**Hand-over after the visit: reception robot with chest screen**

The customer rents guest-service equipment to banks, clinics and exhibition halls. They want a robot that drives up to visitors, talks, shows pages on a chest screen, turns and nods its head, and waves and points with two arms. They would take 100 a year.

**Where it works**
- Level indoor floors, with door sills up to 5 mm and sometimes open stairs nearby.
- IP20, but a spilt drink must not reach the electronics.
- It passes an 800 mm clear door with its arms down, and is then at most 1.65 m tall.
- At floor level it takes no more than 650 × 550 mm.
- Two people lift it into a van: 50 kg.

**What it does**
- Drives at 0.6 m/s or more, and runs six hours on a 24 V battery.
- Raises an arm from hanging to overhead within 3 s, with 0.2 kg clipped to the hand.

**What it must fit**
- Their stock touch monitor: 18.5 inch, glass 456 × 280 mm, 37 mm deep, 3.2 kg, VESA 100.
- Their contactless card reader, 54 × 100 × 31 mm, within a guest's reach.
- Their charging docks: two sprung pins 60 mm apart, 125 mm above the floor, 3 A.

**People**
- Guests lean on it: 100 N down on the screen, 200 N down on the front of the base. It must stay standing.
- Where moving parts close on each other, leave a finger's room to ISO 13854 (25 mm).
- Staff stop it by hand from behind. It restarts only on purpose.

**Service**
- Their technician works alone in the lobby. Battery and fuses must come within reach on the standing robot, with ten screws at most.

**Money**
- Works cost of €9,000 a robot, and no more than €60,000 for all tooling together.

Materials, processes and suppliers are open.

# The design

**What the brief really loads**

The robot is tall, narrow and touched by strangers, so the hard cases are tipping and fingers. The 200 N lean acts on the base's nose, the 100 N lean on a screen that stands well ahead of any frame. The arms carry little, but they have to get past a wide screen.

**Standing on a small floor area**

Two drive wheels with one castor would always touch the floor. Even at the full 550 mm width, with the wheels 230 mm either side at one end, such a triangle gives only 115 mm of support to each side halfway along. Four corner castors at ±163 mm give at least 140 mm with their wheels turned inward. Their sweep needs 49 mm, which ends 4 mm inside the skirt.

Six wheels on a rigid plate would hang the drive wheels over a sill. Each drive wheel therefore shares a rocker with its front castor. The pivot lies 85 mm ahead of the axle, so load is shared by lever and no spring needs setting. With a front castor on a 5 mm sill, the rocker turns 1.3° against the chassis; its stop is at 1.5°.

The chassis and the deck above it are 4.76 mm aluminium. In steel the chassis would weigh 7.0 kg instead of 2.4, for only 4.6 × 9.81 × 0.14/1.05 = 6 N more against a sideways push at the shoulder. Between the rockers' windows it is 222 mm wide. About 280 N at the pivots, 0.12 m away, bend it there with 34 N m: 34,000/(222 × 4.76²/6) = 41 MPa, against 240. With all the weight and both leans on the pivots, 52 × 9.81 + 300 = 810 N, it would be 116 MPa.

**Driving and stopping**

Hub motors of 170 mm need no gearbox or belt. At 475°/s they give 0.70 m/s. Rated torque of 5 N m gives 5/0.085 = 59 N at each tyre.

I estimate 92 N on each tyre. At a friction of 0.4 the robot brakes at 2 × 92 × 0.4/52 = 1.4 m/s², and stops in about 0.2 m. Two range sensors under the screen look 35° ahead of plumb from 785 mm up, so they meet the floor 550 mm ahead of themselves. Drop sensors in the corners cover creeping and reversing.

**The screen is wider than the shoulders**

Monitor and card reader side by side make a housing 566 mm wide, from 332 mm on the robot's left to 234 mm on its right. Arms that only pitch would need shoulders outside it. With finger room that makes about 780 mm overall, and 20 mm to spare in the door. I keep the shoulders at ±240 mm and add a roll axis. The controller swings the left arm out 60° and the right 25° before they pass the screen.

**Arm torques**

I take 1.25 kg an arm, centred 0.30 m from the shoulder, and 0.2 kg at the hand's tip, 0.659 m out: (1.25 × 0.30 + 0.2 × 0.659) × 9.81 = 5.0 N m.

- **Pitch:** a 3 N m gear motor through a 3:1 spur stage gives 8 N m after losses. A motor in line with the shoulder would be simpler, but would block the way for the arm's lead. The spur stage leaves room for a hollow shaft with a 14 mm bore. The teeth lie 16 mm from the motor's face and a bridge bearing 24 mm, so the bridge takes two thirds of the tooth force.
- **Roll:** a servo rated 5 N m needs 4.9 N m at 80°. That is too tight for an estimated mass: the arm must be weighed, and if it is heavier, the servo must be stronger or the range shorter.
- **Elbow:** (0.55 × 0.15 + 0.2 × 0.364) × 9.81 = 1.5 N m, against 2 N m.

Pins in the shoulder gears meet a screw head 3° past the range, so the leads can't be wound up.

**A head that nods without biting**

Pan uses the same spur layout. It is rated at 1 N m, because the tooth load, 1/0.036/cos 20° = 30 N, is all that the motor's shaft bears for long. Tilt uses a worm motor, which holds the head without a brake. Its 3.5 N m carries a 3 kg head whose centre is up to 119 mm off the axis. The tilt axis lies over the middle of the head's underside, so neither end dips far. The head nods 13° either way, and a pin stops it at 15°; on a stop at 17° it would leave slightly less than a finger's 25 mm.

**Spine and leaning guests**

Two 40 × 40 aluminium profiles, 220 mm apart, carry the column, screen, arms and head. A welded frame would need a jig and machining afterwards; here dowels set the heights and slot nuts do the rest.

The screen hangs on two steel brackets, 130 × 2.28 mm, reaching up to 201 mm from the tray. With 100 N and a 4.5 kg screen, each carries about 72 N. Taken as a plain cantilever, it sees 72 × 201/104 = 139 MPa at its stud holes, against 235. That is for a push in the middle. On the card reader's end it also twists the brackets, with up to 100 × 0.332 = 33 N m; this has to be worked out before release, and the brackets braced if they would yield.

The base's front has an open slot for the laser scanner, so the visor above it hangs out over nothing. A 4.76 mm aluminium floor on four posts carries it. I expect 3 mm of sag under 200 N, with 9 mm free over the scanner.

**Covers with €60,000 for tooling**

The six large shells are up to 873 mm tall. Injection moulds for them would swallow the tooling money several times over, so they are vacuum-formed from 3 mm ABS. That asks for draft, and for a column that parts in the shoulder plane.

Injection moulds go only where one shape repeats: shoulder caps and upper arm shells (four of each a robot) and seam clips (24). Each cap or shell is half of a pair whose other half is the same piece turned round. Most head and trim covers, one of each a robot, are printed in resin; the flat ears and the buckle are cut from sheet. Forearm covers, hands and lugs are sintered nylon.

**Metalwork**

Brackets, plates and yokes are laser-cut and bent. Shafts, housings and posts are turned. Only the rockers are milled from bar. The shoulder and neck shafts are 7075-T6, the large shoulder gear C45 steel, the neck gear acetal.

**Power, stop and leads**

A 24 V, 20 Ah pack holds 480 Wh. Displays, computer and sensors draw about 43 W, or 260 Wh in six hours, which leaves 37 W on average for drives and losses.

Two mushroom buttons on the back open two relay channels in series. Computer and screen stay on; only a separate reset button restores the drives. Looms climb between the uprights. The head's leads pass the neck shaft's 20 mm bore.

**Building and opening it**

Chassis, rockers and wheels come first, then deck and boards, spine, neck and shoulder drives, arms, front covers and screen, back covers, and last the head. The battery sits on a drawer. Four screws open the base for the fuses, and two more free the drawer.

**Check against the brief**

- **Door:** met, 621 mm wide against 800, and 332 + 325 = 657 mm on the wider base. **Height:** met, 1.51 m against 1.65, with arms down and the head nodding. **Floor area:** met, 572 × 462 mm; the wider base takes the full 550 × 650 mm.
- **Mass:** missed. I estimate 52 kg against 50. The 2 kg over, and what a wider base and the arms' brakes add, have to be found in column and covers.
- **Speed:** met, 0.70 m/s against 0.6. **Sill:** all wheels stay down at 5 mm if it is crossed squarely; crossing at an angle, and climbing on a slippery floor, are to be tested. **Stairs:** to be tested.
- **Six hours:** to be tested.
- **Arm in 3 s:** 2.0 s of pitch and 0.7 s of roll, before acceleration; to be tested.
- **Monitor, reader, dock:** the fits are met, with room for 456 × 280 × 37 mm and 54 × 100 × 31 mm, and contacts 60 mm apart, 125 mm up. The card field is within reach, 0.85 m above the floor; charging at 3 A is to be tested.
- **Leaning:** under either lean alone it stays standing. 200 N × 146 mm = 29 N m about the rocker pivots, against an estimated 39 N m from its own weight with both loaded arms held forward. At 50 kg, with 2 kg gone about 0.1 m behind the pivots, 39 − 2 × 9.81 × 0.1 = 37 N m is left. Both leans at once aren't shown to be safe: the screen's 100 N × 67 mm raises the 29 N m to 36. The load on each wheel must be measured, and the pivots moved forward if the margin is short. The visor's sag is to be tested.
- **Finger room:** missed in places. The bent elbow's crook closes to an estimated 23 mm, and the forearm's cuff hangs about 24 mm from the column. Two gaps close further: the armpit to about 8 mm as the arm comes down, and the room under the screen to about 3 mm when a hanging arm bends its forearm level. The head keeps 25 mm, even on its tilt stop. The arms must hang 20 mm further out, 25 − 8 = 17 and 3 to spare, on longer yokes from the same shoulder roots. Fixed stops must end the elbow's travel just past 0° and short of 90°, since nothing holds a raised forearm without power, and the controller must halt it sooner under the screen, at angles to be worked out.
- **IP20, spills, stop circuit:** to be tested. A drip tray and a dam guard the boards in the base. The hatch's two rows of slots lie level with the column's board and the computer, and each needs a hood.
- **Service:** met, six screws of ten.
- **Cost:** not costed; quotes must show both the €9,000 and the €60,000 before release. Formed shells, repeated moulded halves and bent sheet serve it.

Weak spots, accepted where no change is named:
- A sideways push of about 70 N at the shoulder tips the robot; a base of the full 550 mm would stand firmer. The brief's 650 mm must lie across: castors and wheels (650 − 462)/2 = 94 mm further out stand 50 × 9.81 × 0.234/1.05 = 109 N even at 50 kg, in a base 22 mm shorter at the rear, with deck and power board moved forward. The floor sensors must then aim outward, as the screen ends short of the right tyre's track.
- A push back on the chest gains nothing from that width. At 50 kg, with its weight about 0.16 m ahead of rear wheels that have turned forward, the robot tips at 50 × 9.81 × 0.16/1.05 = 75 N; the customer must be asked for a deeper base.
- There is no parking brake, so it is for level floors only.
- After a stop, a raised arm sinks slowly, and can trap a guest's hand against the screen. Pitch and roll each need a brake that holds the arm without power yet slips when a caught guest pushes, and room for it.
- The front shells are bonded in place, so replacing one is workshop work.

**A robot that still tips and pinches**

None of these changes is in the model that follows. All of them hold up its release, since they guard guests, the two who lift it and the electronics.

design.py (build123d, millimetres) builds the pieces and their assembly, and ends with product, the parts list, where each made piece names the folder of its shop programs. Its other words: bodies: what moves as one, the first standing still; joins: how the copies of a body hold; joints: a tree, each at 0 in the pose drawn; stops: copies that meet at the end of a range; couples: gears, screws, belts and cables; rolls: how it runs on the floor; cables: drawn only; order: each copy with the way it comes from, and how far; show: about six seconds of the product at work; along: threaded on before the wire is fixed; yearly: how many are made in a year; spec: the ratings, loads, sizes and flows of such a product; drives: what moves each axis; tools: tool points with their payload. Part 1 of 5:

FILE: design.py
"""Reception robot with chest screen. It faces -x, its left side is -y, the floor is z = 0."""
import math
from collections import defaultdict
from functools import cache

from build123d import *


def grid(a, b, at=(0, 0)):
    """The four corners of a rectangular hole pattern."""
    return [(at[0] + i * a / 2, at[1] + j * b / 2) for i in (-1, 1) for j in (-1, 1)]


def circle_of(pcd, count=4, first=45, at=(0, 0)):
    turns = [math.radians(first + 360 * k / count) for k in range(count)]
    return [(at[0] + pcd / 2 * math.cos(t), at[1] + pcd / 2 * math.sin(t)) for t in turns]


# ---------------------------------------------------------------- axes and pose
AXIS_X = 50  # neck and shoulders stand in this plane, where the column's shells part
SHOULDER_Y, SHOULDER_Z = 240, 1050
UPPER_ARM = 295  # roll axis to elbow
TILT_X, TILT_Z = 14, 1240  # over the middle of the head's underside, so that neither end of it dips far
WHEEL_D, WHEEL_W, TRACK = 170, 45, 370
LEFT, RIGHT = -1, 1
POSE = {LEFT: (0, 5, 0), RIGHT: (178, 14, 40)}  # shoulder pitch, shoulder roll, elbow; 0 is hanging
PITCH_RANGE, ROLL_RANGE, ELBOW_RANGE = (-20, 180), (0, 80), (0, 90)
SCREEN_ROLL = {LEFT: 60, RIGHT: 25}  # the screen is wider than the room between the arms: the controller swings an arm out so far before it passes, a finger's room clear
PAN_RANGE, TILT_RANGE = (-60, 60), (-13, 13)  # the head keeps a finger's room even on its tilt stop, 2 further

# ---------------------------------------------------------------- skin; a row is (z, front x, rear x, half width, fullness in front, fullness behind)
BASE = [(40, -276, 287, 227, 8, 9), (140, -271, 282.5, 222.5, 8, 9), (193, -259, 280, 220, 8, 9), (237, -234, 278, 218, 7, 9), (275, -209, 276, 215, 5.5, 9),
        (300, -188, 273, 210, 4.6, 8.8), (320, -160, 267, 200, 4.2, 8.5), (336, -120, 252, 181, 4, 8), (346, -70, 215, 150, 3.5, 6)]
BASE_FOOT, BASE_SEAM = 60, 60  # lower edge of the shells; x of the upright seam
SLOT_FLOOR, SLOT_ROOF, SLOT_BACK = 193, 237, 15  # the scanner's slot
SKIRT_FOOT = 15
COLUMN = [(255, -190, 236, 188, 3.5, 3.5), (345, -190, 236, 187, 3.5, 3.5), (420, -184, 228, 186, 3.5, 3.5), (600, -166, 209.6, 183.8, 3.5, 3.5), (780, -142, 191.3, 181.5, 3.5, 3.5),
          (930, -108, 176, 179.6, 3.6, 3.6), (1000, -90, 169, 178.7, 3.7, 3.8), (1060, -73, 165, 178, 3.8, 4), (1100, -55, 164, 177, 3.8, 4.2), (1125, -37, 163, 173, 3.6, 4.2),
          (1141, -15, 157, 163, 3.2, 3.8), (1151, 6, 138, 136, 2.8, 3), (1156, 23, 100, 75, 2.3, 2.3), (1158, 36, 64, 20, 2, 2)]
COLUMN_FOOT, COLUMN_DRAFT, CROWN_FROM = 285, 2.6, 1060
FACET_X, FACET_Z, FACET_LEAN, FACET_STEP, FACET_BLEND = -147, 468, 6.2, 42, 10  # the flat that carries the belly panel, and the slope under it
# The head's underside keeps 25 from collar and column at any pan and tilt, a finger's room (ISO 13854)
HEAD = [(1198, -30, 62, 88, 4, 3), (1204, -49, 78, 116, 5, 3), (1222, -57, 108, 138, 6, 3), (1250, -59, 145, 151, 7, 3), (1300, -60, 182, 156, 8, 3), (1360, -60, 203, 158, 8, 3),
        (1410, -60, 206, 158, 8, 3), (1450, -59, 194, 158, 8, 3), (1471, -56, 170, 155, 7.5, 3), (1483, -48, 138, 143, 6, 3), (1494, -34, 102, 100, 4, 2.6), (1501, -5, 72, 36, 2.5, 2.2)]
HEAD_SEAM, HEAD_BAND = 77, 8  # x and width of the blue band between the head's shells
NAPE_Z = 1212  # under it the front shell runs on past the seam
THROAT_FRONT, THROAT_REAR, THROAT_GAP = -49, 142, 5  # the head's opening: its ends stay 25 off the neck at full tilt, its sides don't close in
POD_ROOT, POD_TOP = 128, 166  # y of the ear pod's two outlines, each (x, z)
POD_FOOT = [(0, 1425), (20, 1443), (100, 1445), (158, 1428), (178, 1385), (150, 1310), (85, 1256), (15, 1228), (-4, 1250), (-4, 1340)]
POD_FACE = [(44, 1396), (54, 1407), (95, 1408), (126, 1403), (136, 1380), (121, 1335), (88, 1306), (52, 1294), (42, 1304), (42, 1350)]
EAR = [(55, 1386), (61, 1394), (90, 1394), (114, 1392), (120, 1377), (110, 1346), (85, 1324), (59, 1316), (53, 1322), (54, 1354)]
FACE_HALF, FACE_CHIN, FACE_CORNER = 141, 1214, 55  # the blue face panel
WINDOW_W, WINDOW_H, WINDOW_Z, CAMERA_Z = 208, 138, 1349, 1448
SCREEN_X, SCREEN_Z, SCREEN_LEAN = -152, 930, 13  # middle of the chest display's glass
SCREEN_HALF, SCREEN_H, SCREEN_DEEP, MODULE_W = 234, 290, 40, 98  # the card module lengthens the housing to the left
NECK_D, COLLAR_TOP = 116, 1174
BARREL_D, BARREL_L, DRUM_L, ROOT_D, ROOT_HOLE = 96, 126, 55, 106, 118  # shoulder
UPPER = [(-275, -28, 28, 29, 3, 3), (-200, -29, 29, 30, 2.9, 2.9), (-110, -30, 30, 30, 2.8, 2.8), (-15, -30, 30, 28, 2.8, 2.8)]  # z from the roll axis
FORE = [(-245, -23, 23, 23.5, 2.6, 2.6), (-170, -26.2, 26.2, 27.3, 2.8, 2.8), (-90, -28.5, 28.5, 31, 3.1, 3.1), (-25, -28.5, 28.5, 31, 3.1, 3.1)]  # z from the elbow
CUFF_TOP, CUFF_FOOT, CUFF_SLANT = -243, -66, 22  # where the blue elbow covers meet the white shells
CROOK_BEVEL, CROOK_UP, CROOK_LOW, TONGUE_HALF = 35, 13, (17.8, -46), 19  # the cuffs are cut back, so that their edges stay 25 apart in the bent elbow (ISO 13854)
ELBOW_GAP, WRIST_Z, WRIST_H, WRIST_D = 31, -232, 22, 58
HAND = [(-364, -7, 11, 16, 2.4, 2.4), (-360, -14, 18, 27, 2.6, 2.8), (-349, -19, 23, 35, 2.8, 3.2), (-330, -21, 26, 37, 2.8, 3.4), (-300, -21, 27, 35, 2.8, 3.4),
        (-276, -18, 29, 29, 2.6, 3), (-265, -16, 27, 22, 2.3, 2.5), (-254, -15, 17, 16, 2, 2)]  # palm side, back side
BACK_X, BACK_LEAN = 215, 5.8  # the flat on the column's back, at the height FACET_Z
SHELL, PRINTED, MOULD_DRAFT = 3, 2.5, 1  # walls of formed and of printed or moulded covers
SEAM, BOND = 0.4, 0.15  # gap between covers; glue line
BELLY_W, BELLY_H, BELLY_T, BELLY_CORNER = 254, 330, 3, 42
BUCKLE_UP, BUCKLE_W, BUCKLE_H, BELT_W, BELT_H = 217, 104, 84, 228, 23
GRILLE_UP, GRILLE_W, GRILLE_H, GRILLE_PITCH = 105, 96, 128, 10
COLLAR_FOOT, COLLAR_LOW, COLLAR_HIGH = 1045, 102, 130  # the blue collar panel: lower edge, half widths
WING_X, WING_DEEP, WING_HALF, WING_FRONT = 72, 90, 150, 32  # the white collar round the neck
WING_FOOT, WING_RIM, WING_TOP = 1147, 1153, 1160  # kept low, for a finger's room under the head
SONAR_Z, SONAR_PITCH, SONAR_D, SONAR_PAIR = 140, 118, 16, 26
SONAR_HOLE = 16.27  # 41/64 inch drill

# ---------------------------------------------------------------- stock and threads
T15, T23, T30, T48 = 1.52, 2.28, 3.04, 4.76  # sheet gauges
BEND_R = {T15: 2, T23: 2.5, T30: 4, T48: 6, SHELL: 4}
PITCH = {3: 0.5, 4: 0.7, 5: 0.8, 6: 1, 8: 1.25}  # ISO metric coarse
CLEAR = {3: 3.4, 4: 4.5, 5: 5.5, 6: 6.6, 8: 9}  # ISO 273
CLINCH_HOLE, STUD_D, STUD_L = 5.4, 5, 16  # self-clinching nut M4 and stud M5
DOWEL_D, DOWEL_L, DOWEL_OUT, DOWEL_PLAY = 4, 20, 3.4, 0.2  # ISO 2338
PRESS, SLIDE, PILOT_PLAY = 0.01, 0.01, 0.3  # journal over its bearing's bore (k5); seat over its outside (H7); spigot in a laser-cut hole
PCB = 1.6

# ---------------------------------------------------------------- chassis
CHASSIS_Z, CHASSIS_X, CHASSIS_L, CHASSIS_W, CHASSIS_R = 70, 5, 536, 428, 50
FLOOR = CHASSIS_Z + T48
CASTOR_HOLES, CASTOR_X, CASTOR_Y = 48, 190, 163  # as far out as they can swivel inside the skirt
FRONT_CASTOR, REAR_CASTOR = CHASSIS_X - CASTOR_X, CHASSIS_X + CASTOR_X
CASTOR_PAD, CASTOR_WINDOW, WINDOW_SHIFT = 64, 76, 2  # a front castor's pad, and its window in the chassis, which lies so far back and inward
ARM_Y, ARM_W = CASTOR_Y - CASTOR_HOLES / 2, 25  # each swing arm is a rocker between a drive wheel and the front castor, whose inner bolts it takes
ARM_TOP, ARM_NOSE_TOP, ARM_TAIL, ARM_WINDOW = 108, 92, 45, (68, 56)
PIVOT_X, PIVOT_Z, PIVOT_D, BUSH_D, BUSH_L = -85, 96, 10, 12, 10  # so placed that a tyre carries over 90 N, and no less when it brakes
AXLE_D, AXLE_FLATS, AXLE_IN, CAP_HOLES = 16, 14, 124, 36
AXLE_CRUSH = 0.15  # the axle stands so far proud of its seat, so that the cap squeezes it
LUG_FOOT, LUG_L, LUG_HOLES = 24, 44, 26  # pivot lugs
LUG_Y = ARM_W / 2 + 1.1
BATTERY_X, BATTERY = 5, (181, 167, 77)
STRAP_W, STRAP_Y, STRAP_FOOT, PAD_W, PAD_T, PAD_SQUEEZE = 25, 60, 20, 30, 4, 1  # two straps clamp the battery on its tray, each over a foam pad
DRAWER_NOSE, DRAWER_END, DRAWER_RIM, DRAWER_RIMS = -140, 200, 18, (-105, 150)  # the tray is a drawer: its ends, and the height and ends of its rims
HANDLE_W, HANDLE_H, HAND_SLOT = 130, 64, (90, 28)
DRAWER_STUDS, STUD_NECK, STUD_HEAD, STUD_H = [(-122, -30), (-122, 30)], 10, 20, 12  # the tray's nose slides under their heads
DECK_WINDOW, DECK_WINDOW_X = (90, 226), -48
BAR_Z, BAR_H = 108, 30  # the bar behind the battery
DRIVERS, DRIVER, DRIVER_HOLES = [(187, -128), (187, 128)], (104, 72, 30), (94, 50)  # on the deck
DROPS, DROP_HOLES = grid(490, TRACK, (CHASSIS_X, 0)), 26  # in the corners, on the tyres' tracks and outside the castors
CHASSIS_BUSH_D, LOOM_GROMMET = 12, (30, 24)  # hole; hole and bore
EDGE_LEAD_Y, EDGE_LEAD_Z, EDGE_LEAD_HOLE = 125, 45, 8
EDGE_LEADS = [(CHASSIS_X + end * 246, end * EDGE_LEAD_Y) for end in (-1, 1)]
POSTS, POST_D = [(-175, -95), (-175, 95), (222, -98), (222, 98)], 16
DECK_Z, DECK_X, DECK_L, DECK_W = 182, 22, 484, 338
DECK_TOP = DECK_Z + T48
SKIRT_L, SKIRT_W, SKIRT_R, EDGE_T = 572, 462, 70, 12  # over the safety edge, which stands 5 proud of the shells all round
SKIRT_TABS = [(SKIRT_L / 2, -32, 0), (SKIRT_L / 2, 32, 0), (115, SKIRT_W / 2, 90), (115, -SKIRT_W / 2, -90)]  # x, y, facing
TAB_W, TAB_HOLE = 40, 19
LIDAR_X, LIDAR_D, LIDAR_H, LIDAR_PCD = -168, 76, 41, 60
STAYS, STAY_D = [(-63, -152), (-63, 152)], 20  # the black posts that carry the visor
REAR_STAYS, VISOR_FLOOR = [(40, -150), (40, 150)], T48  # two more behind the slot keep it from tipping
LOOM_NOTCH, DAM_H = (34, 256), 28  # in the visor's floor; a dam along it turns spills away from the base board
DRIP_X, DRIP_Z, DRIP_LIP, DRIP_HALF = 146, 268, 14, 185  # the tray over power board and drivers: it drains past the ends of its lip, outside the deck
SHELL_LUG_IN, SHELL_LUG_UP, BASE_DRAFT = 17, 13, 2.6
CLIP_H, CLIP_LAND, CLIP_TONGUE, CLIP_T = 30, 20, 12, 2.8  # tabs behind the seams, bonded to the two shells in turn
BASE_CLIPS = {-1: (100, 205), 1: (150, 259)}  # heights on the front and on the rear shell
COLUMN_CLIPS = {-1: (320, 520, 720, 880), 1: (375, 620, 800, 970)}
LOOM_HOLES = [(42, -105), (42, 105), (122, 0)]  # in the deck
STANDOFF = 8

# ---------------------------------------------------------------- spine
SPINE_X, SPINE_Y, PROFILE, SPINE_TOP = 105, 110, 40, 1110  # 40 x 40 profile, slot 8
SPINE_FRONT, SPINE_BACK, SPINE_SIDE = SPINE_X - PROFILE / 2, SPINE_X + PROFILE / 2, SPINE_Y + PROFILE / 2
TRAY_X, TRAY_FOOT, TRAY_TOP, TRAY_HALF = SPINE_FRONT - T30, 410, 1028, 126
TRAY_BOLTS, TRAY_DOWEL, COLUMN_LUGS, COLUMN_LUG_IN = (470, 720, 975), 690, (430, 930), 12
TRAY_WINDOW, TRAY_WINDOW_Z = (172, 56), 927  # for the leads of screen and shoulders
COMPUTER_Z, COMPUTER, COMPUTER_HOLES = 615, (110, 150, 36), (80, 138)
VESA, BRACKET_W, BRACKET_LEG, BRACKET_FOOT = 100, 130, 22, 32  # VESA MIS-D 100; each bracket's leg lies so far above its screws
BACK_BRACKETS, BACK_HOLES, HATCH_HOLES = (62, 380), 156, 110  # up along the flat; across
HATCH_W, HATCH_OPENING = 134, (104, 280)
STOP_UP, STOP_Y, STOP_HOLE, DOUBLER = 478, 42, 22.5, (190, 100, 2)
RESET_AT, RESET_D, RESET_HOLE = (0, STOP_UP - 30), 16, 16.27  # 41/64 inch drill
FAN_UP, FAN, FAN_HOLES = 315, 60, 50
SIDE_BOLTS = (1012, 1088)

# ---------------------------------------------------------------- neck and shoulder drives
MODULE, GEAR_TEETH, PINION_TEETH, BACKLASH, GEAR_W, GEAR_UP = 1, 72, 24, 0.08, 9, 11.5
CENTRES = MODULE * (GEAR_TEETH + PINION_TEETH) / 2
HOUSING_L, ENCODER_H = 40, 9
END_PIN_D, END_PIN_L, END_PIN_OUT, END_PIN_R = 6, 14, 6, 27  # ISO 2338; two stop pins in each gear keep the leads from being wound up
END_PIN_HOLE = {"shoulder": END_PIN_D - 0.02, "neck": END_PIN_D - 0.1}  # reamed in steel, drilled in acetal
END_SCREW_AT, OVERRUN = 135, 3  # they meet the head of the housing's screw at this angle, so far past the controller's range
STUB_BEARING, BRIDGE_POST = (12, 21, 5), 17  # a bridge carries the shoulder pinion's outer end in a 6801 bearing; its spacers
BRIDGE_HOLES = [(CENTRES + 13, -18), (CENTRES + 13, 18)]
DRIVE = {  # bearing (bore, outside, width); shaft (bore, gear seat, head, bolt circle, top); housing (outside, bolt circle); cap (its bore, clear of the circlip's lugs); motor (d, length, shaft, flat, thread depth, boss, bolt circle)
    "shoulder": dict(bearing=(20, 37, 9), shaft=(14, 25, 44, 35, 41), housing=(58, 49), cap=34, motor=(36, 110.5, 8, 7, 7, 22, 28)),
    "neck": dict(bearing=(30, 42, 7), shaft=(20, 34, 54, 44, 90), housing=(64, 55), cap=40, motor=(28, 71, 6, 5.5, 5, 16, 22))}
CIRCLIP = {10: (9.6, 1, 1.8, 3.3, 3, 1.5, 2.4), 20: (19, 1.2, 2.6, 4, 4, 2, 3.6), 30: (28.6, 1.5, 3.5, 5, 4, 2, 4.2)}  # DIN 471: groove, thickness, rim, lug's height and width, plier hole, gap
NECK_TOP = SPINE_TOP + DRIVE["neck"]["shaft"][4]
NECK_FEET = 98
FORK_HALF, FORK_W, HUB_D, HUB_L, HUB_PCD, HUB_SET = 40, 50, 38, 11, 30, 4.5  # tilt fork and hubs
FORK_LEAN = 15  # the fork's cheeks and the worm motor lean back, clear of the face plate when the head looks up
TILT_STOP_D, TILT_STOP_R, TILT_OVERRUN = 10, 32, 2  # a pin in a slot of the left cheek stops the head so many degrees past the controller's range
WORM_HOLES = grid(30, 48, (0, 11))  # across and up from the tilt axis
ENCODER = {**{kind: (size["bearing"][0], *size["housing"]) for kind, size in DRIVE.items()}, "tilt": (6, HUB_D, HUB_PCD)}  # bore, outside, bolt circle
CHEEK_Y = FORK_HALF + T30 + 4 + HUB_L
FACE_PLATE_X, CHEEK_BACK, CHEEK_TOP, CHEEK_HOLE_Y = -22, 128, 1459, 76
CHEEK_FRONT_HOLES, CHEEK_HOLES = (1263, 1440), (1335, 1410)
FACE_BOSSES, CHEEK_BOSSES = grid(256, 150, (0, WINDOW_Z)), grid(296, 120, (0, 1378))
FACE_DISPLAY, FACE_DISPLAY_HOLES = (235, 158, 24), grid(200, 110, (0, WINDOW_Z))
MIC_X, MIC_Z, MIC_HOLES, MIC_PCD = 28, 1486, 50, 44

# ---------------------------------------------------------------- arms
SERVO = {"roll": (40, 50, 18, 38, 3), "elbow": (32, 40, 12, 42, 2.5)}  # width, thickness, nose, tail, horn
LEAD_HOLE, LEAD_SLOT, ARM_SOCKET = 8, 4.5, (4.5, 13, 21)  # the roll servo's lead slides into the yoke's cheek, and plugs in beside it
TUBE_W, TUBE_WALL, TUBE_R, TUBE_ENDS, TUBE_SCREWS = 20, 2, 3, (-45, -245), (-55, -145, -235)  # it makes one beam of the upper arm's two strips
HORN_PCD, CORE_W, CORE_TOP, CORE_FOOT = 18, 24, (-16, -31), 36
YOKE_BACK = SHOULDER_Y - SPINE_SIDE - DRIVE["shoulder"]["shaft"][4]
CAP_SCREWS, DRUM_SCREWS, ELBOW_R = 24, 19, 27
FORK_FOOT, ROD_D, ROD_END, PALM_SCREW, PALM_SEAT = -36, 16, -312, -300, -10.5
ROD_SCREWS = [(0, -4), (0, 4)]  # two screws clock the rod on its fork

# ---------------------------------------------------------------- boards: size, then each plug's place
BOARDS = {
    "power": ((180, 120), {"J1": (-74, 47), "J2": (-76, -18), "J3": (34, 47), "J4": (54, 47), "J5": (-61, 47), "J6": (74, 47), "J7": (-76, -36), "J8": (-63, -52), "J9": (58, -50), "J10": (-24, -52),
                           "J11": (-50, 47), "J12": (-49, -52), "J13": (71, -50), "J14": (-67, -36)}),
    "base": ((160, 66), {"J1": (-42, -26), "J2": (-14, -26), "J3": (4, -26), "J4": (22, -26), "J5": (46, -26), "J6": (-63, 26), "J7": (-49, 26), "J8": (21, 26), "J9": (-35, 26), "J10": (35, 26),
                         "J11": (-22, 26), "J12": (48, 26), "J13": (-10, 26), "J14": (60, 26), "J15": (0, 26), "J16": (9, 26), "J17": (-73, 0), "J18": (73, 0)}),
    "body": ((150, 84), {"J1": (-56, -33), "J2": (-28, -35), "J3": (-4, -35), "J4": (19.5, -35), "J5": (47.5, -35), "J6": (-54, 34), "J7": (-28, 34), "J8": (-2, 34), "J9": (24, 34), "J10": (52, 35),
                         "J11": (68, 20), "J12": (68, 4), "J13": (-66, -18), "J14": (68, -12)})}
BOARD_MARGIN = 5
POWER_X, BASE_BOARD_X, BODY_BOARD_Z = 202, 66, 780


# ---------------------------------------------------------------- modelling aids
LOW = (Align.CENTER, Align.CENTER, Align.MIN)
CUT, KEEP = Mode.SUBTRACT, Mode.INTERSECT
FAR = 2000
X, Y, Z = Vector(1, 0, 0), Vector(0, 1, 0), Vector(0, 0, 1)


def tan(degrees):
    return math.tan(math.radians(degrees))


def block(x0=-FAR, x1=FAR, y0=-FAR, y1=FAR, z0=-FAR, z1=FAR):
    """A box between faces; those left out lie far away."""
    (x0, x1), (y0, y1), (z0, z1) = sorted((x0, x1)), sorted((y0, y1)), sorted((z0, z1))
    return Solid.make_box(x1 - x0, y1 - y0, z1 - z0, Plane((x0, y0, z0)))


def rod(d, start, way, length):
    return Solid.make_cylinder(d / 2, length, Plane(Vector(start), z_dir=Vector(way)))


def tapered(d, start, way, length, draft=MOULD_DRAFT):
    """A rod that widens along its way, as a mould wants it."""
    return Solid.make_cone(d / 2, d / 2 + length * tan(draft), length, Plane(Vector(start), z_dir=Vector(way)))


def beyond(at, out, pull, draft=MOULD_DRAFT):
    """All that lies outside a face which leans in along a mould's pull."""
    return block(-300, 300, -300, 300, 0, 300).moved(Location(Plane(Vector(at), x_dir=out.cross(pull), z_dir=out + pull * tan(draft))))


def fair(rows):
    """A curve through the rows that never overshoots them, as a function from 0 to 1."""
    steps = [math.hypot(b[0] - a[0], max(abs(v - u) for u, v in zip(a[1:4], b[1:4]))) for a, b in zip(rows, rows[1:])]
    rates = [[(v - u) / h for u, v in zip(a, b)] for a, b, h in zip(rows, rows[1:], steps)]
    slopes = [rates[0], *([2 * p * q / (p + q) if p * q > 0 else 0 for p, q in zip(a, b)] for a, b in zip(rates, rates[1:])), rates[-1]]

    def row(part):
        s, k = part * sum(steps), 0
        while k < len(steps) - 1 and s > steps[k]:
            s, k = s - steps[k], k + 1
        t, h = s / steps[k], steps[k]
        return [(1 + 2 * t) * (1 - t) ** 2 * a + t * (1 - t) ** 2 * h * p + t * t * (3 - 2 * t) * b + t * t * (t - 1) * h * q
                for a, b, p, q in zip(rows[k], rows[k + 1], slopes[k], slopes[k + 1])]
    return row


def oval(row, mid, turn, draft=0):
    """A point of one row's outline, which is widest at x = mid and leans in from there by the draft, as the column's crown falls behind it."""
    z, front, rear, half, n_front, n_rear = row
    c, s = math.cos(turn), math.sin(turn)
    n = n_rear if c > 0 else n_front
    r = (abs(c) ** n + abs(s) ** n) ** (-1 / n)
    x = (rear - mid if c > 0 else mid - front) * r * c
    lean = tan(draft) * (math.hypot(x, 8) - 8)
    return Vector(mid + x, (half - lean * min(1, half / 100)) * r * s, z - lean * (c > 0) * max(0, (z - CROWN_FROM) / (COLUMN[-1][0] - CROWN_FROM)) ** 2)


def hull(rows, mid=0, wall=0, draft=0, rings=24, points=40):
    """The smooth solid through the rows; with a wall, the one that lies so far inside it."""
    row, wires = fair(rows), []
    for i in range(rings + 1):
        part, ring = i / rings, []
        for k in range(points):
            turn = 2 * math.pi * k / points
            round_way = oval(row(part), mid, turn + 0.02, draft) - oval(row(part), mid, turn - 0.02, draft)
            up_way = oval(row(part + 0.006), mid, turn, draft) - oval(row(part - 0.006), mid, turn, draft)
            ring.append(oval(row(part), mid, turn, draft) - round_way.cross(up_way).normalized() * wall)
        if i in (0, rings):
            level = sum(p.Z for p in ring) / points
            ring = [Vector(p.X, p.Y, level) for p in ring]
        wires.append(Wire([Edge.make_spline(ring, periodic=True, parameters=list(range(points + 1)))]))
    return Solid.make_loft(wires)


def solve(rising, low, high):
    """Where a rising function passes zero."""
    for _ in range(36):
        low, high = ((low + high) / 2, high) if rising((low + high) / 2) < 0 else (low, (low + high) / 2)
    return low


def on_skin(rows, z, side, x=None, y=None, mid=0, draft=0):
    """The plane that touches a skin at that height: on its left or right at x, or in front or behind at y. Its z points out, its x is level."""
    row = fair(rows)
    part = solve(lambda p: row(p)[0] - z, 0, 1)
    at = lambda turn, p=part: oval(row(p), mid, turn, draft)
    if y is None:
        turn = side * solve(lambda t: x - at(t).X, 0, math.pi)
    else:
        turn = solve(lambda t: at(t).Y - y, -math.pi / 2, math.pi / 2) if side > 0 else solve(lambda t: y - at(t).Y, math.pi / 2, 1.5 * math.pi)
    level = at(turn + 0.01) - at(turn - 0.01)
    return Plane(at(turn), x_dir=level, z_dir=level.cross(at(turn, part + 0.005) - at(turn, part - 0.005)))


def tapped(d, start, way, depth):
    """A blind tapped hole: the thread, the tap drill's run-on and its point."""
    core, run = d - PITCH[d], depth + 3 * PITCH[d]
    point = Solid.make_cone(core / 2, 0, core / 2 / tan(59), Plane(Vector(start) + Vector(way) * run, z_dir=Vector(way)))
    return [rod(d, start, way, depth), rod(core, start, way, run), point]


def sunk(d, start, way, length):
    """A clearance hole with a countersink for ISO 10642."""
    top = 2.24 * d + 0.1
    return [rod(CLEAR[d], start, way, length), Solid.make_cone(top / 2, CLEAR[d] / 2, (top - CLEAR[d]) / 2, Plane(Vector(start), z_dir=Vector(way)))]


def insert_hole(d, start, way, play=0.05):
    """The seat of a brass insert, and room for the screw's tip. In resin it is bonded; in nylon it is heat-set, without play."""
    return [rod(d + 1 + play, start, way, d + 2), rod(CLEAR[d], start, way, d + 5)]


def dowel_slots(z):
    """Two level slots across x, which take the uprights' dowels and so set a plate's height."""
    with BuildSketch(Plane.YZ) as slots:
        with Locations((-SPINE_Y, z), (SPINE_Y, z)):
            SlotOverall(DOWEL_D + 3, DOWEL_D + DOWEL_PLAY)
    return [Solid.extrude(face, X * 200) for face in slots.sketch.faces()]


def holes(d, spots):
    """Round holes in the sketch that is being drawn."""
    return [Face(Wire.make_circle(d / 2, Plane((*spot, 0)))) for spot in spots]


def folded(line, t, plane):
    """The section of a bent sheet: one face follows the line, the metal lies on its left."""
    points = [Vector(*p) for p in line]
    lefts = [Z.cross(b - a).normalized() for a, b in zip(points, points[1:])]
    mitres = [lefts[0], *((a + b) / (1 + a.dot(b)) for a, b in zip(lefts, lefts[1:])), lefts[-1]]
    other = [p + m * t for p, m in zip(points, mitres)]
    section = Face(Wire.make_polygon(points + other[::-1]))
    for k, (a, b) in enumerate(zip(lefts, lefts[1:]), 1):
        inside, outside = (other[k], points[k]) if a.cross(b).Z > 0 else (points[k], other[k])
        for corner, radius in ((inside, BEND_R[t]), (outside, BEND_R[t] + t)):
            section = section.fillet_2d(radius, [section.vertices().sort_by_distance(corner)[0]])
    return section.moved(Location(plane))


def half_section(outside, bore=None):
    """Half the section of a turned piece; outside and bore are (diameter, z) from the lower end up."""
    bore = bore or [(0, outside[0][1]), (0, outside[-1][1])]
    return Face(Wire.make_polygon([(d / 2, 0, z) for d, z in outside + bore[::-1]]))


def shaft_line(d, z0, z1, edge=0.5):
    return [(d - 2 * edge, z0), (d, z0 + edge), (d, z1 - edge), (d - 2 * edge, z1)]


def bore_line(d, z0, z1, edge=0.5):
    return [(d + 2 * edge, z0), (d, z0 + edge), (d, z1 - edge), (d + 2 * edge, z1)]


def involute_teeth(teeth, z):
    """A spur gear's outline, 20 degrees, with a tooth on +x."""
    pitch = MODULE * teeth / 2
    base, tip, root = pitch * math.cos(math.radians(20)), pitch + MODULE, pitch - 1.25 * MODULE
    involute = lambda r: math.sqrt(max(r / base, 1) ** 2 - 1) - math.acos(min(base / r, 1))
    half = lambda r: (math.pi * MODULE / 2 - BACKLASH) / (2 * pitch) + involute(pitch) - involute(r)
    at = lambda r, turn: (r * math.cos(turn), r * math.sin(turn), z)
    edges, step = [], 2 * math.pi / teeth
    for k in range(teeth):
        turn = k * step
        edges += [Edge.make_three_point_arc(*(at(r, turn - half(r)) for r in (root, pitch, tip))),
                  Edge.make_line(at(tip, turn - half(tip)), at(tip, turn + half(tip))),
                  Edge.make_three_point_arc(*(at(r, turn + half(r)) for r in (tip, pitch, root))),
                  Edge.make_line(at(root, turn + half(root)), at(root, turn + step - half(root)))]
    return Face(Wire(edges))


def side_outline(points, y, shrink=0):
    """A closed curve through (x, z) points in the plane at y, drawn in toward its middle by shrink."""
    mid = sum((Vector(x, y, z) for x, z in points), Vector()) / len(points)
    spots = [Vector(x, y, z) for x, z in points]
    return Wire([Edge.make_spline([p - (p - mid).normalized() * shrink for p in spots], periodic=True)])


def slanted(z, slant, above):
    """All that lies above or below a plane that crosses the axis at z and rises toward +y."""
    return block(-200, 200, -200, 200, 0, 400 if above else -400).moved(Pos(0, 0, z) * Rot(slant, 0, 0))


# ---------------------------------------------------------------- skin
@cache
def base_body(wall=0):
    return hull(BASE, 0, wall, rings=26, points=64)


@cache
def column_body(wall=0):
    return hull(COLUMN, AXIS_X, wall, COLUMN_DRAFT, rings=72, points=48)


def back_facet(wall=0):
    return block(-400, 400, -400, 900, -wall, 100).moved(BACK_AT)


def slotted_base(wall=0):
    """The base's skin with the scanner's slot cut in, open upward, and its edges rounded."""
    with BuildPart() as body:
        add(base_body(wall))
        add(block(z0=SLOT_ROOF + 14), mode=CUT)
        with BuildSketch(Plane.XZ) as slot:
            Polygon((-400, SLOT_FLOOR), (SLOT_BACK - 2, SLOT_FLOOR), (SLOT_BACK - 2 + 100 * tan(3), SLOT_FLOOR + 100), (-400, SLOT_FLOOR + 100), align=None)
            fillet(slot.vertices().sort_by_distance((SLOT_BACK, SLOT_FLOOR, 0))[0], 6)
            if wall:
                offset(amount=wall)
        extrude(amount=300, both=True, mode=CUT)
        flank = body.faces().filter_by(GeomType.BSPLINE).edges()
        fillet([e for e in flank if SLOT_FLOOR - wall - 1 < e.position_at(0.5).Z < SLOT_ROOF + 10 and e.position_at(0.5).X < SLOT_BACK + 10], 8 - wall)
    return body.part


def belly_facet(wall=0):
    """What is cut from the column's front to leave the flat and the slope under it."""
    rise, run = 600, 90
    with BuildPart() as cutter:
        with BuildSketch(Plane.XZ) as side:
            Polygon((FACET_X - run, FACET_Z - run / tan(FACET_STEP)), (FACET_X, FACET_Z), (FACET_X + rise * tan(FACET_LEAN), FACET_Z + rise), (FACET_X - run, FACET_Z + rise), align=None)
            fillet(side.vertices().sort_by_distance((FACET_X, FACET_Z, 0))[0], 12)
            if wall:
                offset(amount=wall)
        extrude(amount=250, both=True)
    return cutter.part


def faceted_column(wall=0):
    """The column's skin with the belly's flat cut in, and its edge rounded."""
    with BuildPart() as body:
        add(column_body(wall))
        add(belly_facet(wall), mode=CUT)
        flank = body.faces().filter_by(GeomType.BSPLINE).edges()
        fillet([e for e in flank if e.position_at(0.5).X < 0 and COLUMN_FOOT < e.position_at(0.5).Z < CROWN_FROM], FACET_BLEND - wall)
    return body.part


@cache
def head_body(wall=0):
    return hull(HEAD, 60, wall, rings=44, points=56)


def ear_pod(side, wall=0):
    return Solid.make_loft([side_outline(POD_FOOT, side * POD_ROOT, 2 * wall), side_outline(POD_FACE, side * (POD_TOP - wall), wall / 2)], ruled=True)


def face_zone(gap=0):
    """Where the head's skin is the blue face panel: face, crown and the band down to the ears."""
    with BuildPart() as zone:
        with BuildSketch(Plane.YZ.offset(-100)) as front:
            Polygon((-FACE_HALF + 13, FACE_CHIN), (FACE_HALF - 13, FACE_CHIN), (FACE_HALF, 1300), (FACE_HALF, 1520), (-FACE_HALF, 1520), (-FACE_HALF, 1300), align=None)
            fillet(front.vertices().group_by(Axis.Y)[0], FACE_CORNER)
            if gap:
                offset(amount=gap)
        extrude(amount=100 + HEAD_SEAM + 10)
        add([block(x0=-10, z1=1455), block(x0=HEAD_SEAM)], mode=CUT)
        add(block(HEAD_SEAM - HEAD_BAND / 2 - gap, HEAD_SEAM + HEAD_BAND / 2 + gap, -200, 200, 1426 - gap, 1520))
    return zone.part


@cache
def upper_body(wall=0):
    return hull(UPPER, 0, wall, rings=6, points=24)


@cache
def fore_body(wall=0):
    return hull(FORE, 0, wall, rings=16, points=24)


@cache
def hand_body(wall=0):
    """Its back is toward +y."""
    return hull(HAND, 2, wall, rings=18, points=24).rotate(Axis.Z, 90)


SCREEN_AT = Pos(SCREEN_X, 0, SCREEN_Z) * Rot(0, SCREEN_LEAN, 0)  # x runs back from the glass, z up along it
FACET_AT = Pos(FACET_X, 0, FACET_Z) * Rot(0, FACET_LEAN, 0) * Location(Plane((0, 0, 0), x_dir=-Y, z_dir=-X))  # z out of the flat, y up along it
BACK_AT = Pos(BACK_X, 0, FACET_Z) * Rot(0, -BACK_LEAN, 0) * Location(Plane((0, 0, 0), x_dir=Y, z_dir=X))


def point(frame, *at):
    return (frame * Pos(*at)).position


def way_in(frame, way):
    return point(frame, *way) - frame.position


def arm_frames(side):
    """Shoulder, upper arm and forearm as posed; in each, +y is outward and the arm hangs along -z."""
    pitch, roll, elbow = POSE[side]
    shoulder = Pos(AXIS_X, side * SHOULDER_Y, SHOULDER_Z) * Rot(0, pitch, 0) * Rot(0, 0, 0 if side == RIGHT else 180)
    upper = shoulder * Rot(roll, 0, 0)
    return shoulder, upper, upper * Pos(0, 0, -UPPER_ARM) * Rot(0, side * elbow, 0)


# ---------------------------------------------------------------- vacuum-formed shells
SONARS_FRONT = [on_skin(BASE, SONAR_Z, -1, y=k * SONAR_PITCH) for k in (-1, 0, 1)]
SONARS_REAR = [on_skin(BASE, SONAR_Z + 15, 1, y=k * SONAR_PITCH) for k in (-1, 1)]
SWITCH_AT, JACK_AT = on_skin(BASE, 116, 1, y=-150), on_skin(BASE, 116, 1, y=150)
DOCK_AT, DOCK_D = [on_skin(BASE, 125, 1, y=k * 30) for k in (-1, 1)], 6
SWITCH_HOLE, JACK_HOLE = 20.5, 8.2
COLUMN_WINDOW = (142, 842, 1002)  # width, foot and top of the opening for the screen's brackets
BAFFLE = (107, 139)  # the chamber behind the grille
SPEAKER_WINDOW = (BAFFLE[0] + 8, BAFFLE[1] + 8)
NECK_HOLE = NECK_D + 3
BASE_LUG_SEATS = {-1: [on_skin(BASE, FLOOR + SHELL_LUG_UP, side, x=-136) for side in (LEFT, RIGHT)] + [on_skin(BASE, FLOOR + SHELL_LUG_UP, -1, y=side * 100) for side in (LEFT, RIGHT)],
                  1: [on_skin(BASE, z + SHELL_LUG_UP, 1, y=side * y) for z, y in ((FLOOR, 102), (DECK_TOP, 125)) for side in (LEFT, RIGHT)]}  # the rear shell is screwed on from behind


def panel_hole(at, d, x=0):
    return rod(d, at.from_local_coords((x, 0, 2)), -at.z_dir, SHELL + 5)


def sonar_holes(seats):
    return [panel_hole(at, SONAR_HOLE, k * SONAR_PAIR / 2) for at in seats for k in (-1, 1)]


def column_opening():
    """The outline in which the column's foot stands in the base, 1.5 clear of it; behind, it follows the flat on the column's back."""
    z, front, rear, half, n, _ = COLUMN[0]
    row, back = (COLUMN_FOOT - 20, front - 1.5, rear + 1.5, half + 1.5, n, n), BACK_X + (FACET_Z - BASE[-2][0]) * tan(BACK_LEAN) + 1.5
    outline = [oval(row, AXIS_X, k * math.pi / 24, COLUMN_DRAFT) for k in range(48)]
    return Face(Wire([Edge.make_spline([Vector(min(p.X, back), p.Y, p.Z) for p in outline], periodic=True, parameters=list(range(49)))]))


def make_base_front_shell():
    with BuildPart() as shell:
        add(slotted_base())
        add(block(x1=BASE_SEAM - SEAM / 2, z0=BASE_FOOT, z1=SLOT_ROOF - SEAM), mode=KEEP)
        add(slotted_base(SHELL), mode=CUT)
        add(sonar_holes(SONARS_FRONT), mode=CUT)
        add([rod(d + 2, (x, y, DECK_Z), Z, 20) for x, y, d in [(LIDAR_X, 0, LIDAR_D), *((*at, STAY_D) for at in STAYS)]], mode=CUT)
    return shell.part


def make_base_rear_shell():
    with BuildPart() as shell:
        add(base_body())
        add(block(x0=BASE_SEAM + SEAM / 2, z0=BASE_FOOT), mode=KEEP)
        extrude(column_opening(), amount=150, dir=Z, mode=CUT)
        add(base_body(SHELL), mode=CUT)
        add([*sonar_holes(SONARS_REAR), panel_hole(SWITCH_AT, SWITCH_HOLE), panel_hole(JACK_AT, JACK_HOLE), *(panel_hole(at, CLEAR[DOCK_D]) for at in DOCK_AT)], mode=CUT)
        add([panel_hole(at, CLEAR[4]) for at in BASE_LUG_SEATS[1]], mode=CUT)
    return shell.part


def make_visor():
    with BuildPart() as shell:
        add(base_body())
        add(block(x1=BASE_SEAM - SEAM / 2, z0=SLOT_ROOF + VISOR_FLOOR + BOND), mode=KEEP)
        extrude(column_opening(), amount=150, dir=Z, mode=CUT)
        add(base_body(SHELL), mode=CUT)
    return shell.part


def make_visor_floor():
    """An aluminium plate: 200 N on the visor's nose or corner sink it 3 mm, a third of the room over the scanner."""
    row = fair(BASE)(solve(lambda p: fair(BASE)(p)[0] - SLOT_ROOF - VISOR_FLOOR, 0, 1))
    back, (deep, wide) = BASE_SEAM - SEAM / 2, LOOM_NOTCH
    with BuildPart() as floor:
        with BuildSketch(Plane.XY.offset(SLOT_ROOF)):
            with BuildLine():
                Spline([(p.X, p.Y) for p in (oval(row, 0, k * math.pi / 32) for k in range(64))], periodic=True)
            make_face()
            with Locations((back, 0)):
                Rectangle(400, 600, align=(Align.MIN, Align.CENTER), mode=CUT)
                RectangleRounded(2 * (deep + 14), wide, 2, mode=CUT)  # way for the looms
            add(holes(CLEAR[5], STAYS + REAR_STAYS), mode=CUT)
        extrude(amount=VISOR_FLOOR)
        dam = [(back - deep - 20, SLOT_ROOF), (back - deep, SLOT_ROOF), (back - deep, SLOT_ROOF + DAM_H)]
        extrude(folded(dam, VISOR_FLOOR, Plane.XZ), amount=wide / 2 - 6, both=True)
    return floor.part


def make_drip_tray():
    """Bonded all round inside the base's rear shell, it catches what runs down the column's back."""
    with BuildPart() as tray:
        rim = (base_body(SHELL + BOND) & block(z1=DRIP_Z + SHELL)).faces().filter_by(GeomType.PLANE).sort_by(Axis.Z)[-1]
        extrude(rim, amount=SHELL, dir=-Z)
        add(block(x0=DRIP_X + 10), mode=KEEP)
        extrude(folded([(DRIP_X, DRIP_Z + DRIP_LIP), (DRIP_X, DRIP_Z), (DRIP_X + 20, DRIP_Z)], SHELL, Plane.XZ), amount=DRIP_HALF, both=True)
    return tray.part


def column_openings(flat):
    """A shell's halves of the shoulder holes run out square to the flat on which it lies to be trimmed."""
    with BuildPart() as shoulders:
        with BuildSketch(Plane((AXIS_X, 0, SHOULDER_Z), x_dir=way_in(flat, -Z), z_dir=Y)):
            Circle(ROOT_HOLE / 2)
            Rectangle(20, ROOT_HOLE, align=(Align.MIN, Align.CENTER))
        extrude(amount=300, both=True)
    return [shoulders.part, rod(NECK_HOLE, (AXIS_X, 0, SPINE_TOP), Z, 100)]


def make_column_front_shell():
    width, foot, top = COLUMN_WINDOW
    with BuildPart() as shell:
        add(faceted_column())
        add(block(x1=AXIS_X - SEAM / 2, z0=COLUMN_FOOT), mode=KEEP)
        add(faceted_column(SHELL), mode=CUT)
        add(column_openings(FACET_AT), mode=CUT)
        with BuildSketch(Plane.YZ.offset(-200)):
            with Locations((0, (foot + top) / 2)):
                RectangleRounded(width, top - foot, 8)
            with Locations((0, point(FACET_AT, 0, GRILLE_UP, 0).Z)):
                RectangleRounded(*SPEAKER_WINDOW, 8)
        extrude(amount=150, mode=CUT)
    return shell.part


BACK_SCREWS = [(k * BACK_HOLES / 2, up) for up in BACK_BRACKETS for k in (-1, 1)]
HATCH_SCREWS = [(k * HATCH_HOLES / 2, up) for up in BACK_BRACKETS for k in (-1, 1)]
HATCH_UP = sum(BACK_BRACKETS) / 2
STOPS = [(-STOP_Y, STOP_UP), (STOP_Y, STOP_UP)]


def make_column_rear_shell():
    with BuildPart() as room:
        add(column_body(SHELL))
        add(back_facet(SHELL), mode=CUT)
    with BuildPart() as shell:
        add(column_body())
        add(block(x0=AXIS_X + SEAM / 2, z0=COLUMN_FOOT), mode=KEEP)
        add(back_facet(), mode=CUT)
        add(room.part, mode=CUT)
        add(column_openings(BACK_AT), mode=CUT)
        with BuildSketch(Plane(BACK_AT)):
            add(holes(CLEAR[4], BACK_SCREWS + HATCH_SCREWS) + holes(STOP_HOLE, STOPS) + holes(RESET_HOLE, [RESET_AT]))
        extrude(amount=10, both=True, mode=CUT)
        with BuildSketch(Plane.YZ.offset(SPINE_BACK)):
            with Locations((0, point(BACK_AT, 0, HATCH_UP, 0).Z)):
                RectangleRounded(*HATCH_OPENING, 8)
        extrude(amount=150, mode=CUT)
    return shell.part


def make_stop_doubler():
    """Bonded behind the stop buttons, where a fist strikes the shell."""
    with BuildPart() as doubler:
        with BuildSketch():
            with Locations((0, STOP_UP)):
                RectangleRounded(*DOUBLER[:2], 10)
            add(holes(STOP_HOLE, STOPS) + holes(RESET_D + 6, [RESET_AT]), mode=CUT)
        extrude(amount=DOUBLER[2])
    return doubler.part


def make_hatch():
    with BuildPart() as hatch:
        with BuildSketch():
            with Locations((0, HATCH_UP)):
                RectangleRounded(HATCH_W, BACK_BRACKETS[1] - BACK_BRACKETS[0] + 26, 12)
            add(holes(CLEAR[4], HATCH_SCREWS + grid(FAN_HOLES, FAN_HOLES, (0, FAN_UP))), mode=CUT)
            with Locations(*((0, FAN_UP + 8 * k) for k in range(-2, 3))):
                SlotOverall(44, 4, mode=CUT)
            with Locations(*((0, BACK_BRACKETS[0] + 45 + 8 * k) for k in range(6))):
                SlotOverall(80, 4, mode=CUT)
        extrude(amount=SHELL)
    return hatch.part


# The screen's pieces: x runs back from the glass, z up along it.
CARD_NOTCH_Z, CARD_NOTCH_W, CARD_NOTCH_DEEP, CARD_SEAM_Y = 33, 10, 32, -276
MODULE_Y = -SCREEN_HALF - MODULE_W / 2 + 4
FASCIA_SCREWS, READER_SCREWS, READER_Z = grid(66, 244, (MODULE_Y, 0)), [(MODULE_Y, -100), (MODULE_Y, -20)], -60
SCREEN_DRAFT, SCREEN_CABLE_HOLE = 3, 40
CARD_FIELD, CARD_FIELD_Z = 44, -82  # the sunk field on which a card is laid
FLOOR_SENSORS = [(20, side * TRACK / 2, 20 * tan(SCREEN_DRAFT) - SCREEN_H / 2) for side in (LEFT, RIGHT)]  # in the housing's underside, on the tyres' tracks
FLOOR_SENSOR, FLOOR_AIM, HOLDER_HOLE = (12, 11), 35, 20  # aimed so far ahead of plumb, they meet the floor 550 before the castors
FLOOR_LEADS = [(side * 40, 13 - SCREEN_H / 2) for side in (LEFT, RIGHT)]  # holes in the housing's back
HOLDERS = [Pos(*at) * Rot(0, -SCREEN_DRAFT, 0) for at in FLOOR_SENSORS]
LENS_AT = Pos(0, 0, 2.5) * Rot(0, FLOOR_AIM - SCREEN_LEAN + SCREEN_DRAFT, 0)  # in its holder
LEDGE_END = 2.5  # the sensor's ledge ends so far past the axis, where it is still 1.5 thick; beyond, the bore runs through


def screen_body(wall=0, past=0):
    with BuildPart() as body:
        with BuildSketch(Plane.YZ.offset(-past)):
            with Locations((-MODULE_W / 2, 0)):
                grow = 2 * (past * tan(SCREEN_DRAFT) - wall)
                Rectangle(2 * SCREEN_HALF + MODULE_W + grow, SCREEN_H + grow)
        extrude(amount=SCREEN_DEEP + past - wall, taper=SCREEN_DRAFT)
        fillet([e for e in body.edges() if e.center().X > 1 - past], 7 - wall)
    return body.part


def make_screen_housing():
    with BuildPart() as housing:
        add(screen_body())
        add(screen_body(SHELL, 5), mode=CUT)
        with BuildSketch(Plane.YZ.offset(SCREEN_DEEP)):
            add(holes(CLEAR[4], grid(VESA, VESA)) + holes(CLEAR[3], FASCIA_SCREWS + READER_SCREWS) + holes(CLEAR[6], FLOOR_LEADS))
            Circle(SCREEN_CABLE_HOLE / 2)
        extrude(amount=-SHELL - 1, mode=CUT)
        add([rod(HOLDER_HOLE, (0, 0, -1), Z, SHELL + 1.5).moved(at) for at in HOLDERS], mode=CUT)
        add(block(-1, CARD_NOTCH_DEEP, -FAR, MODULE_Y, CARD_NOTCH_Z - CARD_NOTCH_W / 2, CARD_NOTCH_Z + CARD_NOTCH_W / 2), mode=CUT)
    return housing.part


# ---------------------------------------------------------------- printed and moulded covers
def make_sensor_holder():
    """A plug in the screen's underside, with a slanted seat that aims a floor sensor; the flat on its flange lies along the glass."""
    d, long = FLOOR_SENSOR
    with BuildPart() as holder:
        revolve(half_section([(HOLDER_HOLE - 1.2, 0), (HOLDER_HOLE - 0.2, 0.5), (HOLDER_HOLE - 0.2, SHELL), (HOLDER_HOLE + 4, SHELL), (HOLDER_HOLE + 4, SHELL + 4)]), Axis.Z)
        add(block(x1=-HOLDER_HOLE / 2 - 1), mode=CUT)
        add([rod(d + 0.2, (0, 0, 0), Z, long).moved(LENS_AT), rod(d - 3, (0, 0, 0), -Z, long).moved(LENS_AT)], mode=CUT)
        add((rod(d + 0.2, (0, 0, 0), -Z, long) & block(x0=LEDGE_END)).moved(LENS_AT), mode=CUT)
    return holder.part

def make_card_fascia():
    left, right, half, back = -SCREEN_HALF - MODULE_W + SHELL + 0.8, -SCREEN_HALF + 5.5, SCREEN_H / 2 - SHELL - 0.8, SCREEN_DEEP - SHELL
    with BuildPart() as fascia:
        with BuildSketch(Plane.YZ) as face:
            with Locations(((left + right) / 2, 0)):
                Rectangle(right - left, 2 * half)
            fillet(face.vertices().group_by(Axis.X)[0], 4)
        extrude(amount=3)
        add([rod(9, (2, y, z), X, back - 2) for y, z in FASCIA_SCREWS])
        add(block(2, CARD_NOTCH_DEEP, left + 2, left + 14, CARD_NOTCH_Z - 8, CARD_NOTCH_Z + 8))  # closes the notch from inside
        add(block(-1, CARD_NOTCH_DEEP - 2, -FAR, left + 11, CARD_NOTCH_Z - 4, CARD_NOTCH_Z + 4), mode=CUT)
        add([block(-1, 1, y0=CARD_SEAM_Y - 1, y1=CARD_SEAM_Y + 1, z0=-7), block(-1, 1, z0=CARD_NOTCH_Z - 0.75, z1=CARD_NOTCH_Z + 0.75)], mode=CUT)
        with BuildSketch(Plane.YZ):
            with Locations((MODULE_Y, CARD_FIELD_Z)):
                RectangleRounded(CARD_FIELD, CARD_FIELD, 4)
        extrude(amount=0.6, mode=CUT)
        add([s for y, z in FASCIA_SCREWS for s in insert_hole(3, (back, y, z), -X)], mode=CUT)
    return fascia.part


SPEAKERS, SPEAKER_HOLES, SPEAKER_BOSS = [(0, GRILLE_UP - 31), (0, GRILLE_UP + 31)], 42, 8
BAFFLE_DEEP, BAFFLE_HOLE = SPEAKER_BOSS - 1.2, 46  # the loudspeakers' card rings seal on the baffle


def buckle_outline(play=0):
    with BuildSketch() as buckle:
        with Locations((0, BUCKLE_UP)):
            Polygon(*((i * w / 2, j * h / 2) for i, j, w, h in [(1, -1, 0.55 * BUCKLE_W, BUCKLE_H), (1, 1, BUCKLE_W + 12, 0), (1, 1, 0.55 * BUCKLE_W, BUCKLE_H),
                                                                (-1, 1, 0.55 * BUCKLE_W, BUCKLE_H), (-1, 1, BUCKLE_W + 12, 0), (-1, -1, 0.55 * BUCKLE_W, BUCKLE_H)]), align=None)
            Rectangle(BELT_W, BELT_H)
        fillet(buckle.vertices(), 4)
        if play:
            offset(amount=play)
    return buckle.sketch


def make_belly_panel():
    screws = [at for middle in SPEAKERS for at in grid(SPEAKER_HOLES, SPEAKER_HOLES, middle)]
    spots = [((i + j % 2 / 2) * GRILLE_PITCH, j * GRILLE_PITCH * 0.87) for i in range(-6, 6) for j in range(-8, 9)]
    spots = [(x, y + GRILLE_UP) for x, y in spots if math.hypot(2 * x / GRILLE_W, 2 * y / GRILLE_H) <= 1]
    with BuildPart() as panel:
        with BuildSketch() as outline:
            with BuildLine():
                Polyline((-BELLY_W / 2, 22), (-BELLY_W / 2, BELLY_H), (BELLY_W / 2, BELLY_H), (BELLY_W / 2, 22))
                ThreePointArc((BELLY_W / 2, 22), (0, 5), (-BELLY_W / 2, 22))
            make_face()
            fillet(outline.vertices().group_by(Axis.Y)[0], BELLY_CORNER)
        extrude(amount=BELLY_T)
        fillet(panel.edges().group_by(Axis.Z)[-1], 1.5)
        extrude(buckle_outline(0.3).moved(Pos(0, 0, BELLY_T - 1)), amount=2, dir=Z, mode=CUT)
        with BuildSketch():
            add(holes(4, [at for at in spots if min(math.dist(at, s) for s in screws) > 7.5]))
        extrude(amount=BELLY_T, mode=CUT)
        for wall, mode in ((0, Mode.ADD), (PRINTED, CUT)):
            with BuildSketch():
                with Locations((0, GRILLE_UP)):
                    RectangleRounded(BAFFLE[0] - 2 * wall, BAFFLE[1] - 2 * wall, 20 - wall)
            extrude(amount=wall - BAFFLE_DEEP, mode=mode)
        add([rod(BAFFLE_HOLE, (x, y, -1), -Z, BAFFLE_DEEP) for x, y in SPEAKERS], mode=CUT)
        add([rod(8, (x, y, 0), -Z, SPEAKER_BOSS) for x, y in screws])
        add([s for x, y in screws for s in insert_hole(3, (x, y, -SPEAKER_BOSS), Z)], mode=CUT)
    return panel.part


def make_buckle():
    with BuildPart() as buckle:
        extrude(buckle_outline().moved(Pos(0, 0, BELLY_T - 1)), amount=SHELL, dir=Z)
    return buckle.part


WING_EDGE = [(WING_FRONT + 28, -160), (WING_FRONT, -75), (WING_FRONT, 75), (WING_FRONT + 28, 160)]  # where the white collar meets the blue panel


def make_collar_panel():
    with BuildPart() as panel:
        with BuildSketch(Plane.YZ.offset(AXIS_X - 1)):
            Polygon((-COLLAR_LOW, COLLAR_FOOT), (COLLAR_LOW, COLLAR_FOOT), (COLLAR_HIGH, COLLAR_TOP), (-COLLAR_HIGH, COLLAR_TOP), align=None)
        extrude(amount=-200)
        add(column_body(-BOND - 2), mode=KEEP)
        add(column_body(-BOND), mode=CUT)
        with BuildSketch(Plane.XY.offset(SPINE_TOP)):
            with Locations((AXIS_X, 0)):
                Circle(NECK_D / 2 + 0.5)
            Polygon((200, -160), (200, 160), *((x - SEAM, y) for x, y in WING_EDGE[::-1]), align=None)
        extrude(amount=100, mode=CUT)
    return panel.part


def make_wing_collar():
    """Bonded to the column's rear shell; it slides off with it, past the neck and over the front shell's crown."""
    ridge = (column_body(-BOND - SEAM) & block(x1=AXIS_X + 1)).faces().filter_by(GeomType.PLANE).sort_by(Axis.X)[-1]
    with BuildPart() as collar:
        for z, deep, half in ((WING_FOOT, WING_DEEP, WING_HALF), (WING_RIM, WING_DEEP, WING_HALF), (WING_TOP, WING_DEEP - 12, WING_HALF - 62)):
            with BuildSketch(Plane.XY.offset(z)):
                with Locations((WING_X, 0)):
                    Ellipse(deep, half)
        loft(ruled=True)
        with BuildSketch(Plane.XY.offset(SPINE_TOP)):
            with Locations((AXIS_X, 0)):
                Circle(NECK_D / 2 + 0.5)
                Rectangle(100, NECK_D + 1, align=(Align.MAX, Align.CENTER))
            Polygon(*WING_EDGE, (-60, 160), (-60, -160), align=None)
        extrude(amount=100, mode=CUT)
        extrude(ridge, amount=100, dir=-X, mode=CUT)
        add(column_body(-BOND), mode=CUT)
    return collar.part


NECK_FOOT_SCREWS = circle_of(NECK_FEET, at=(AXIS_X, 0))
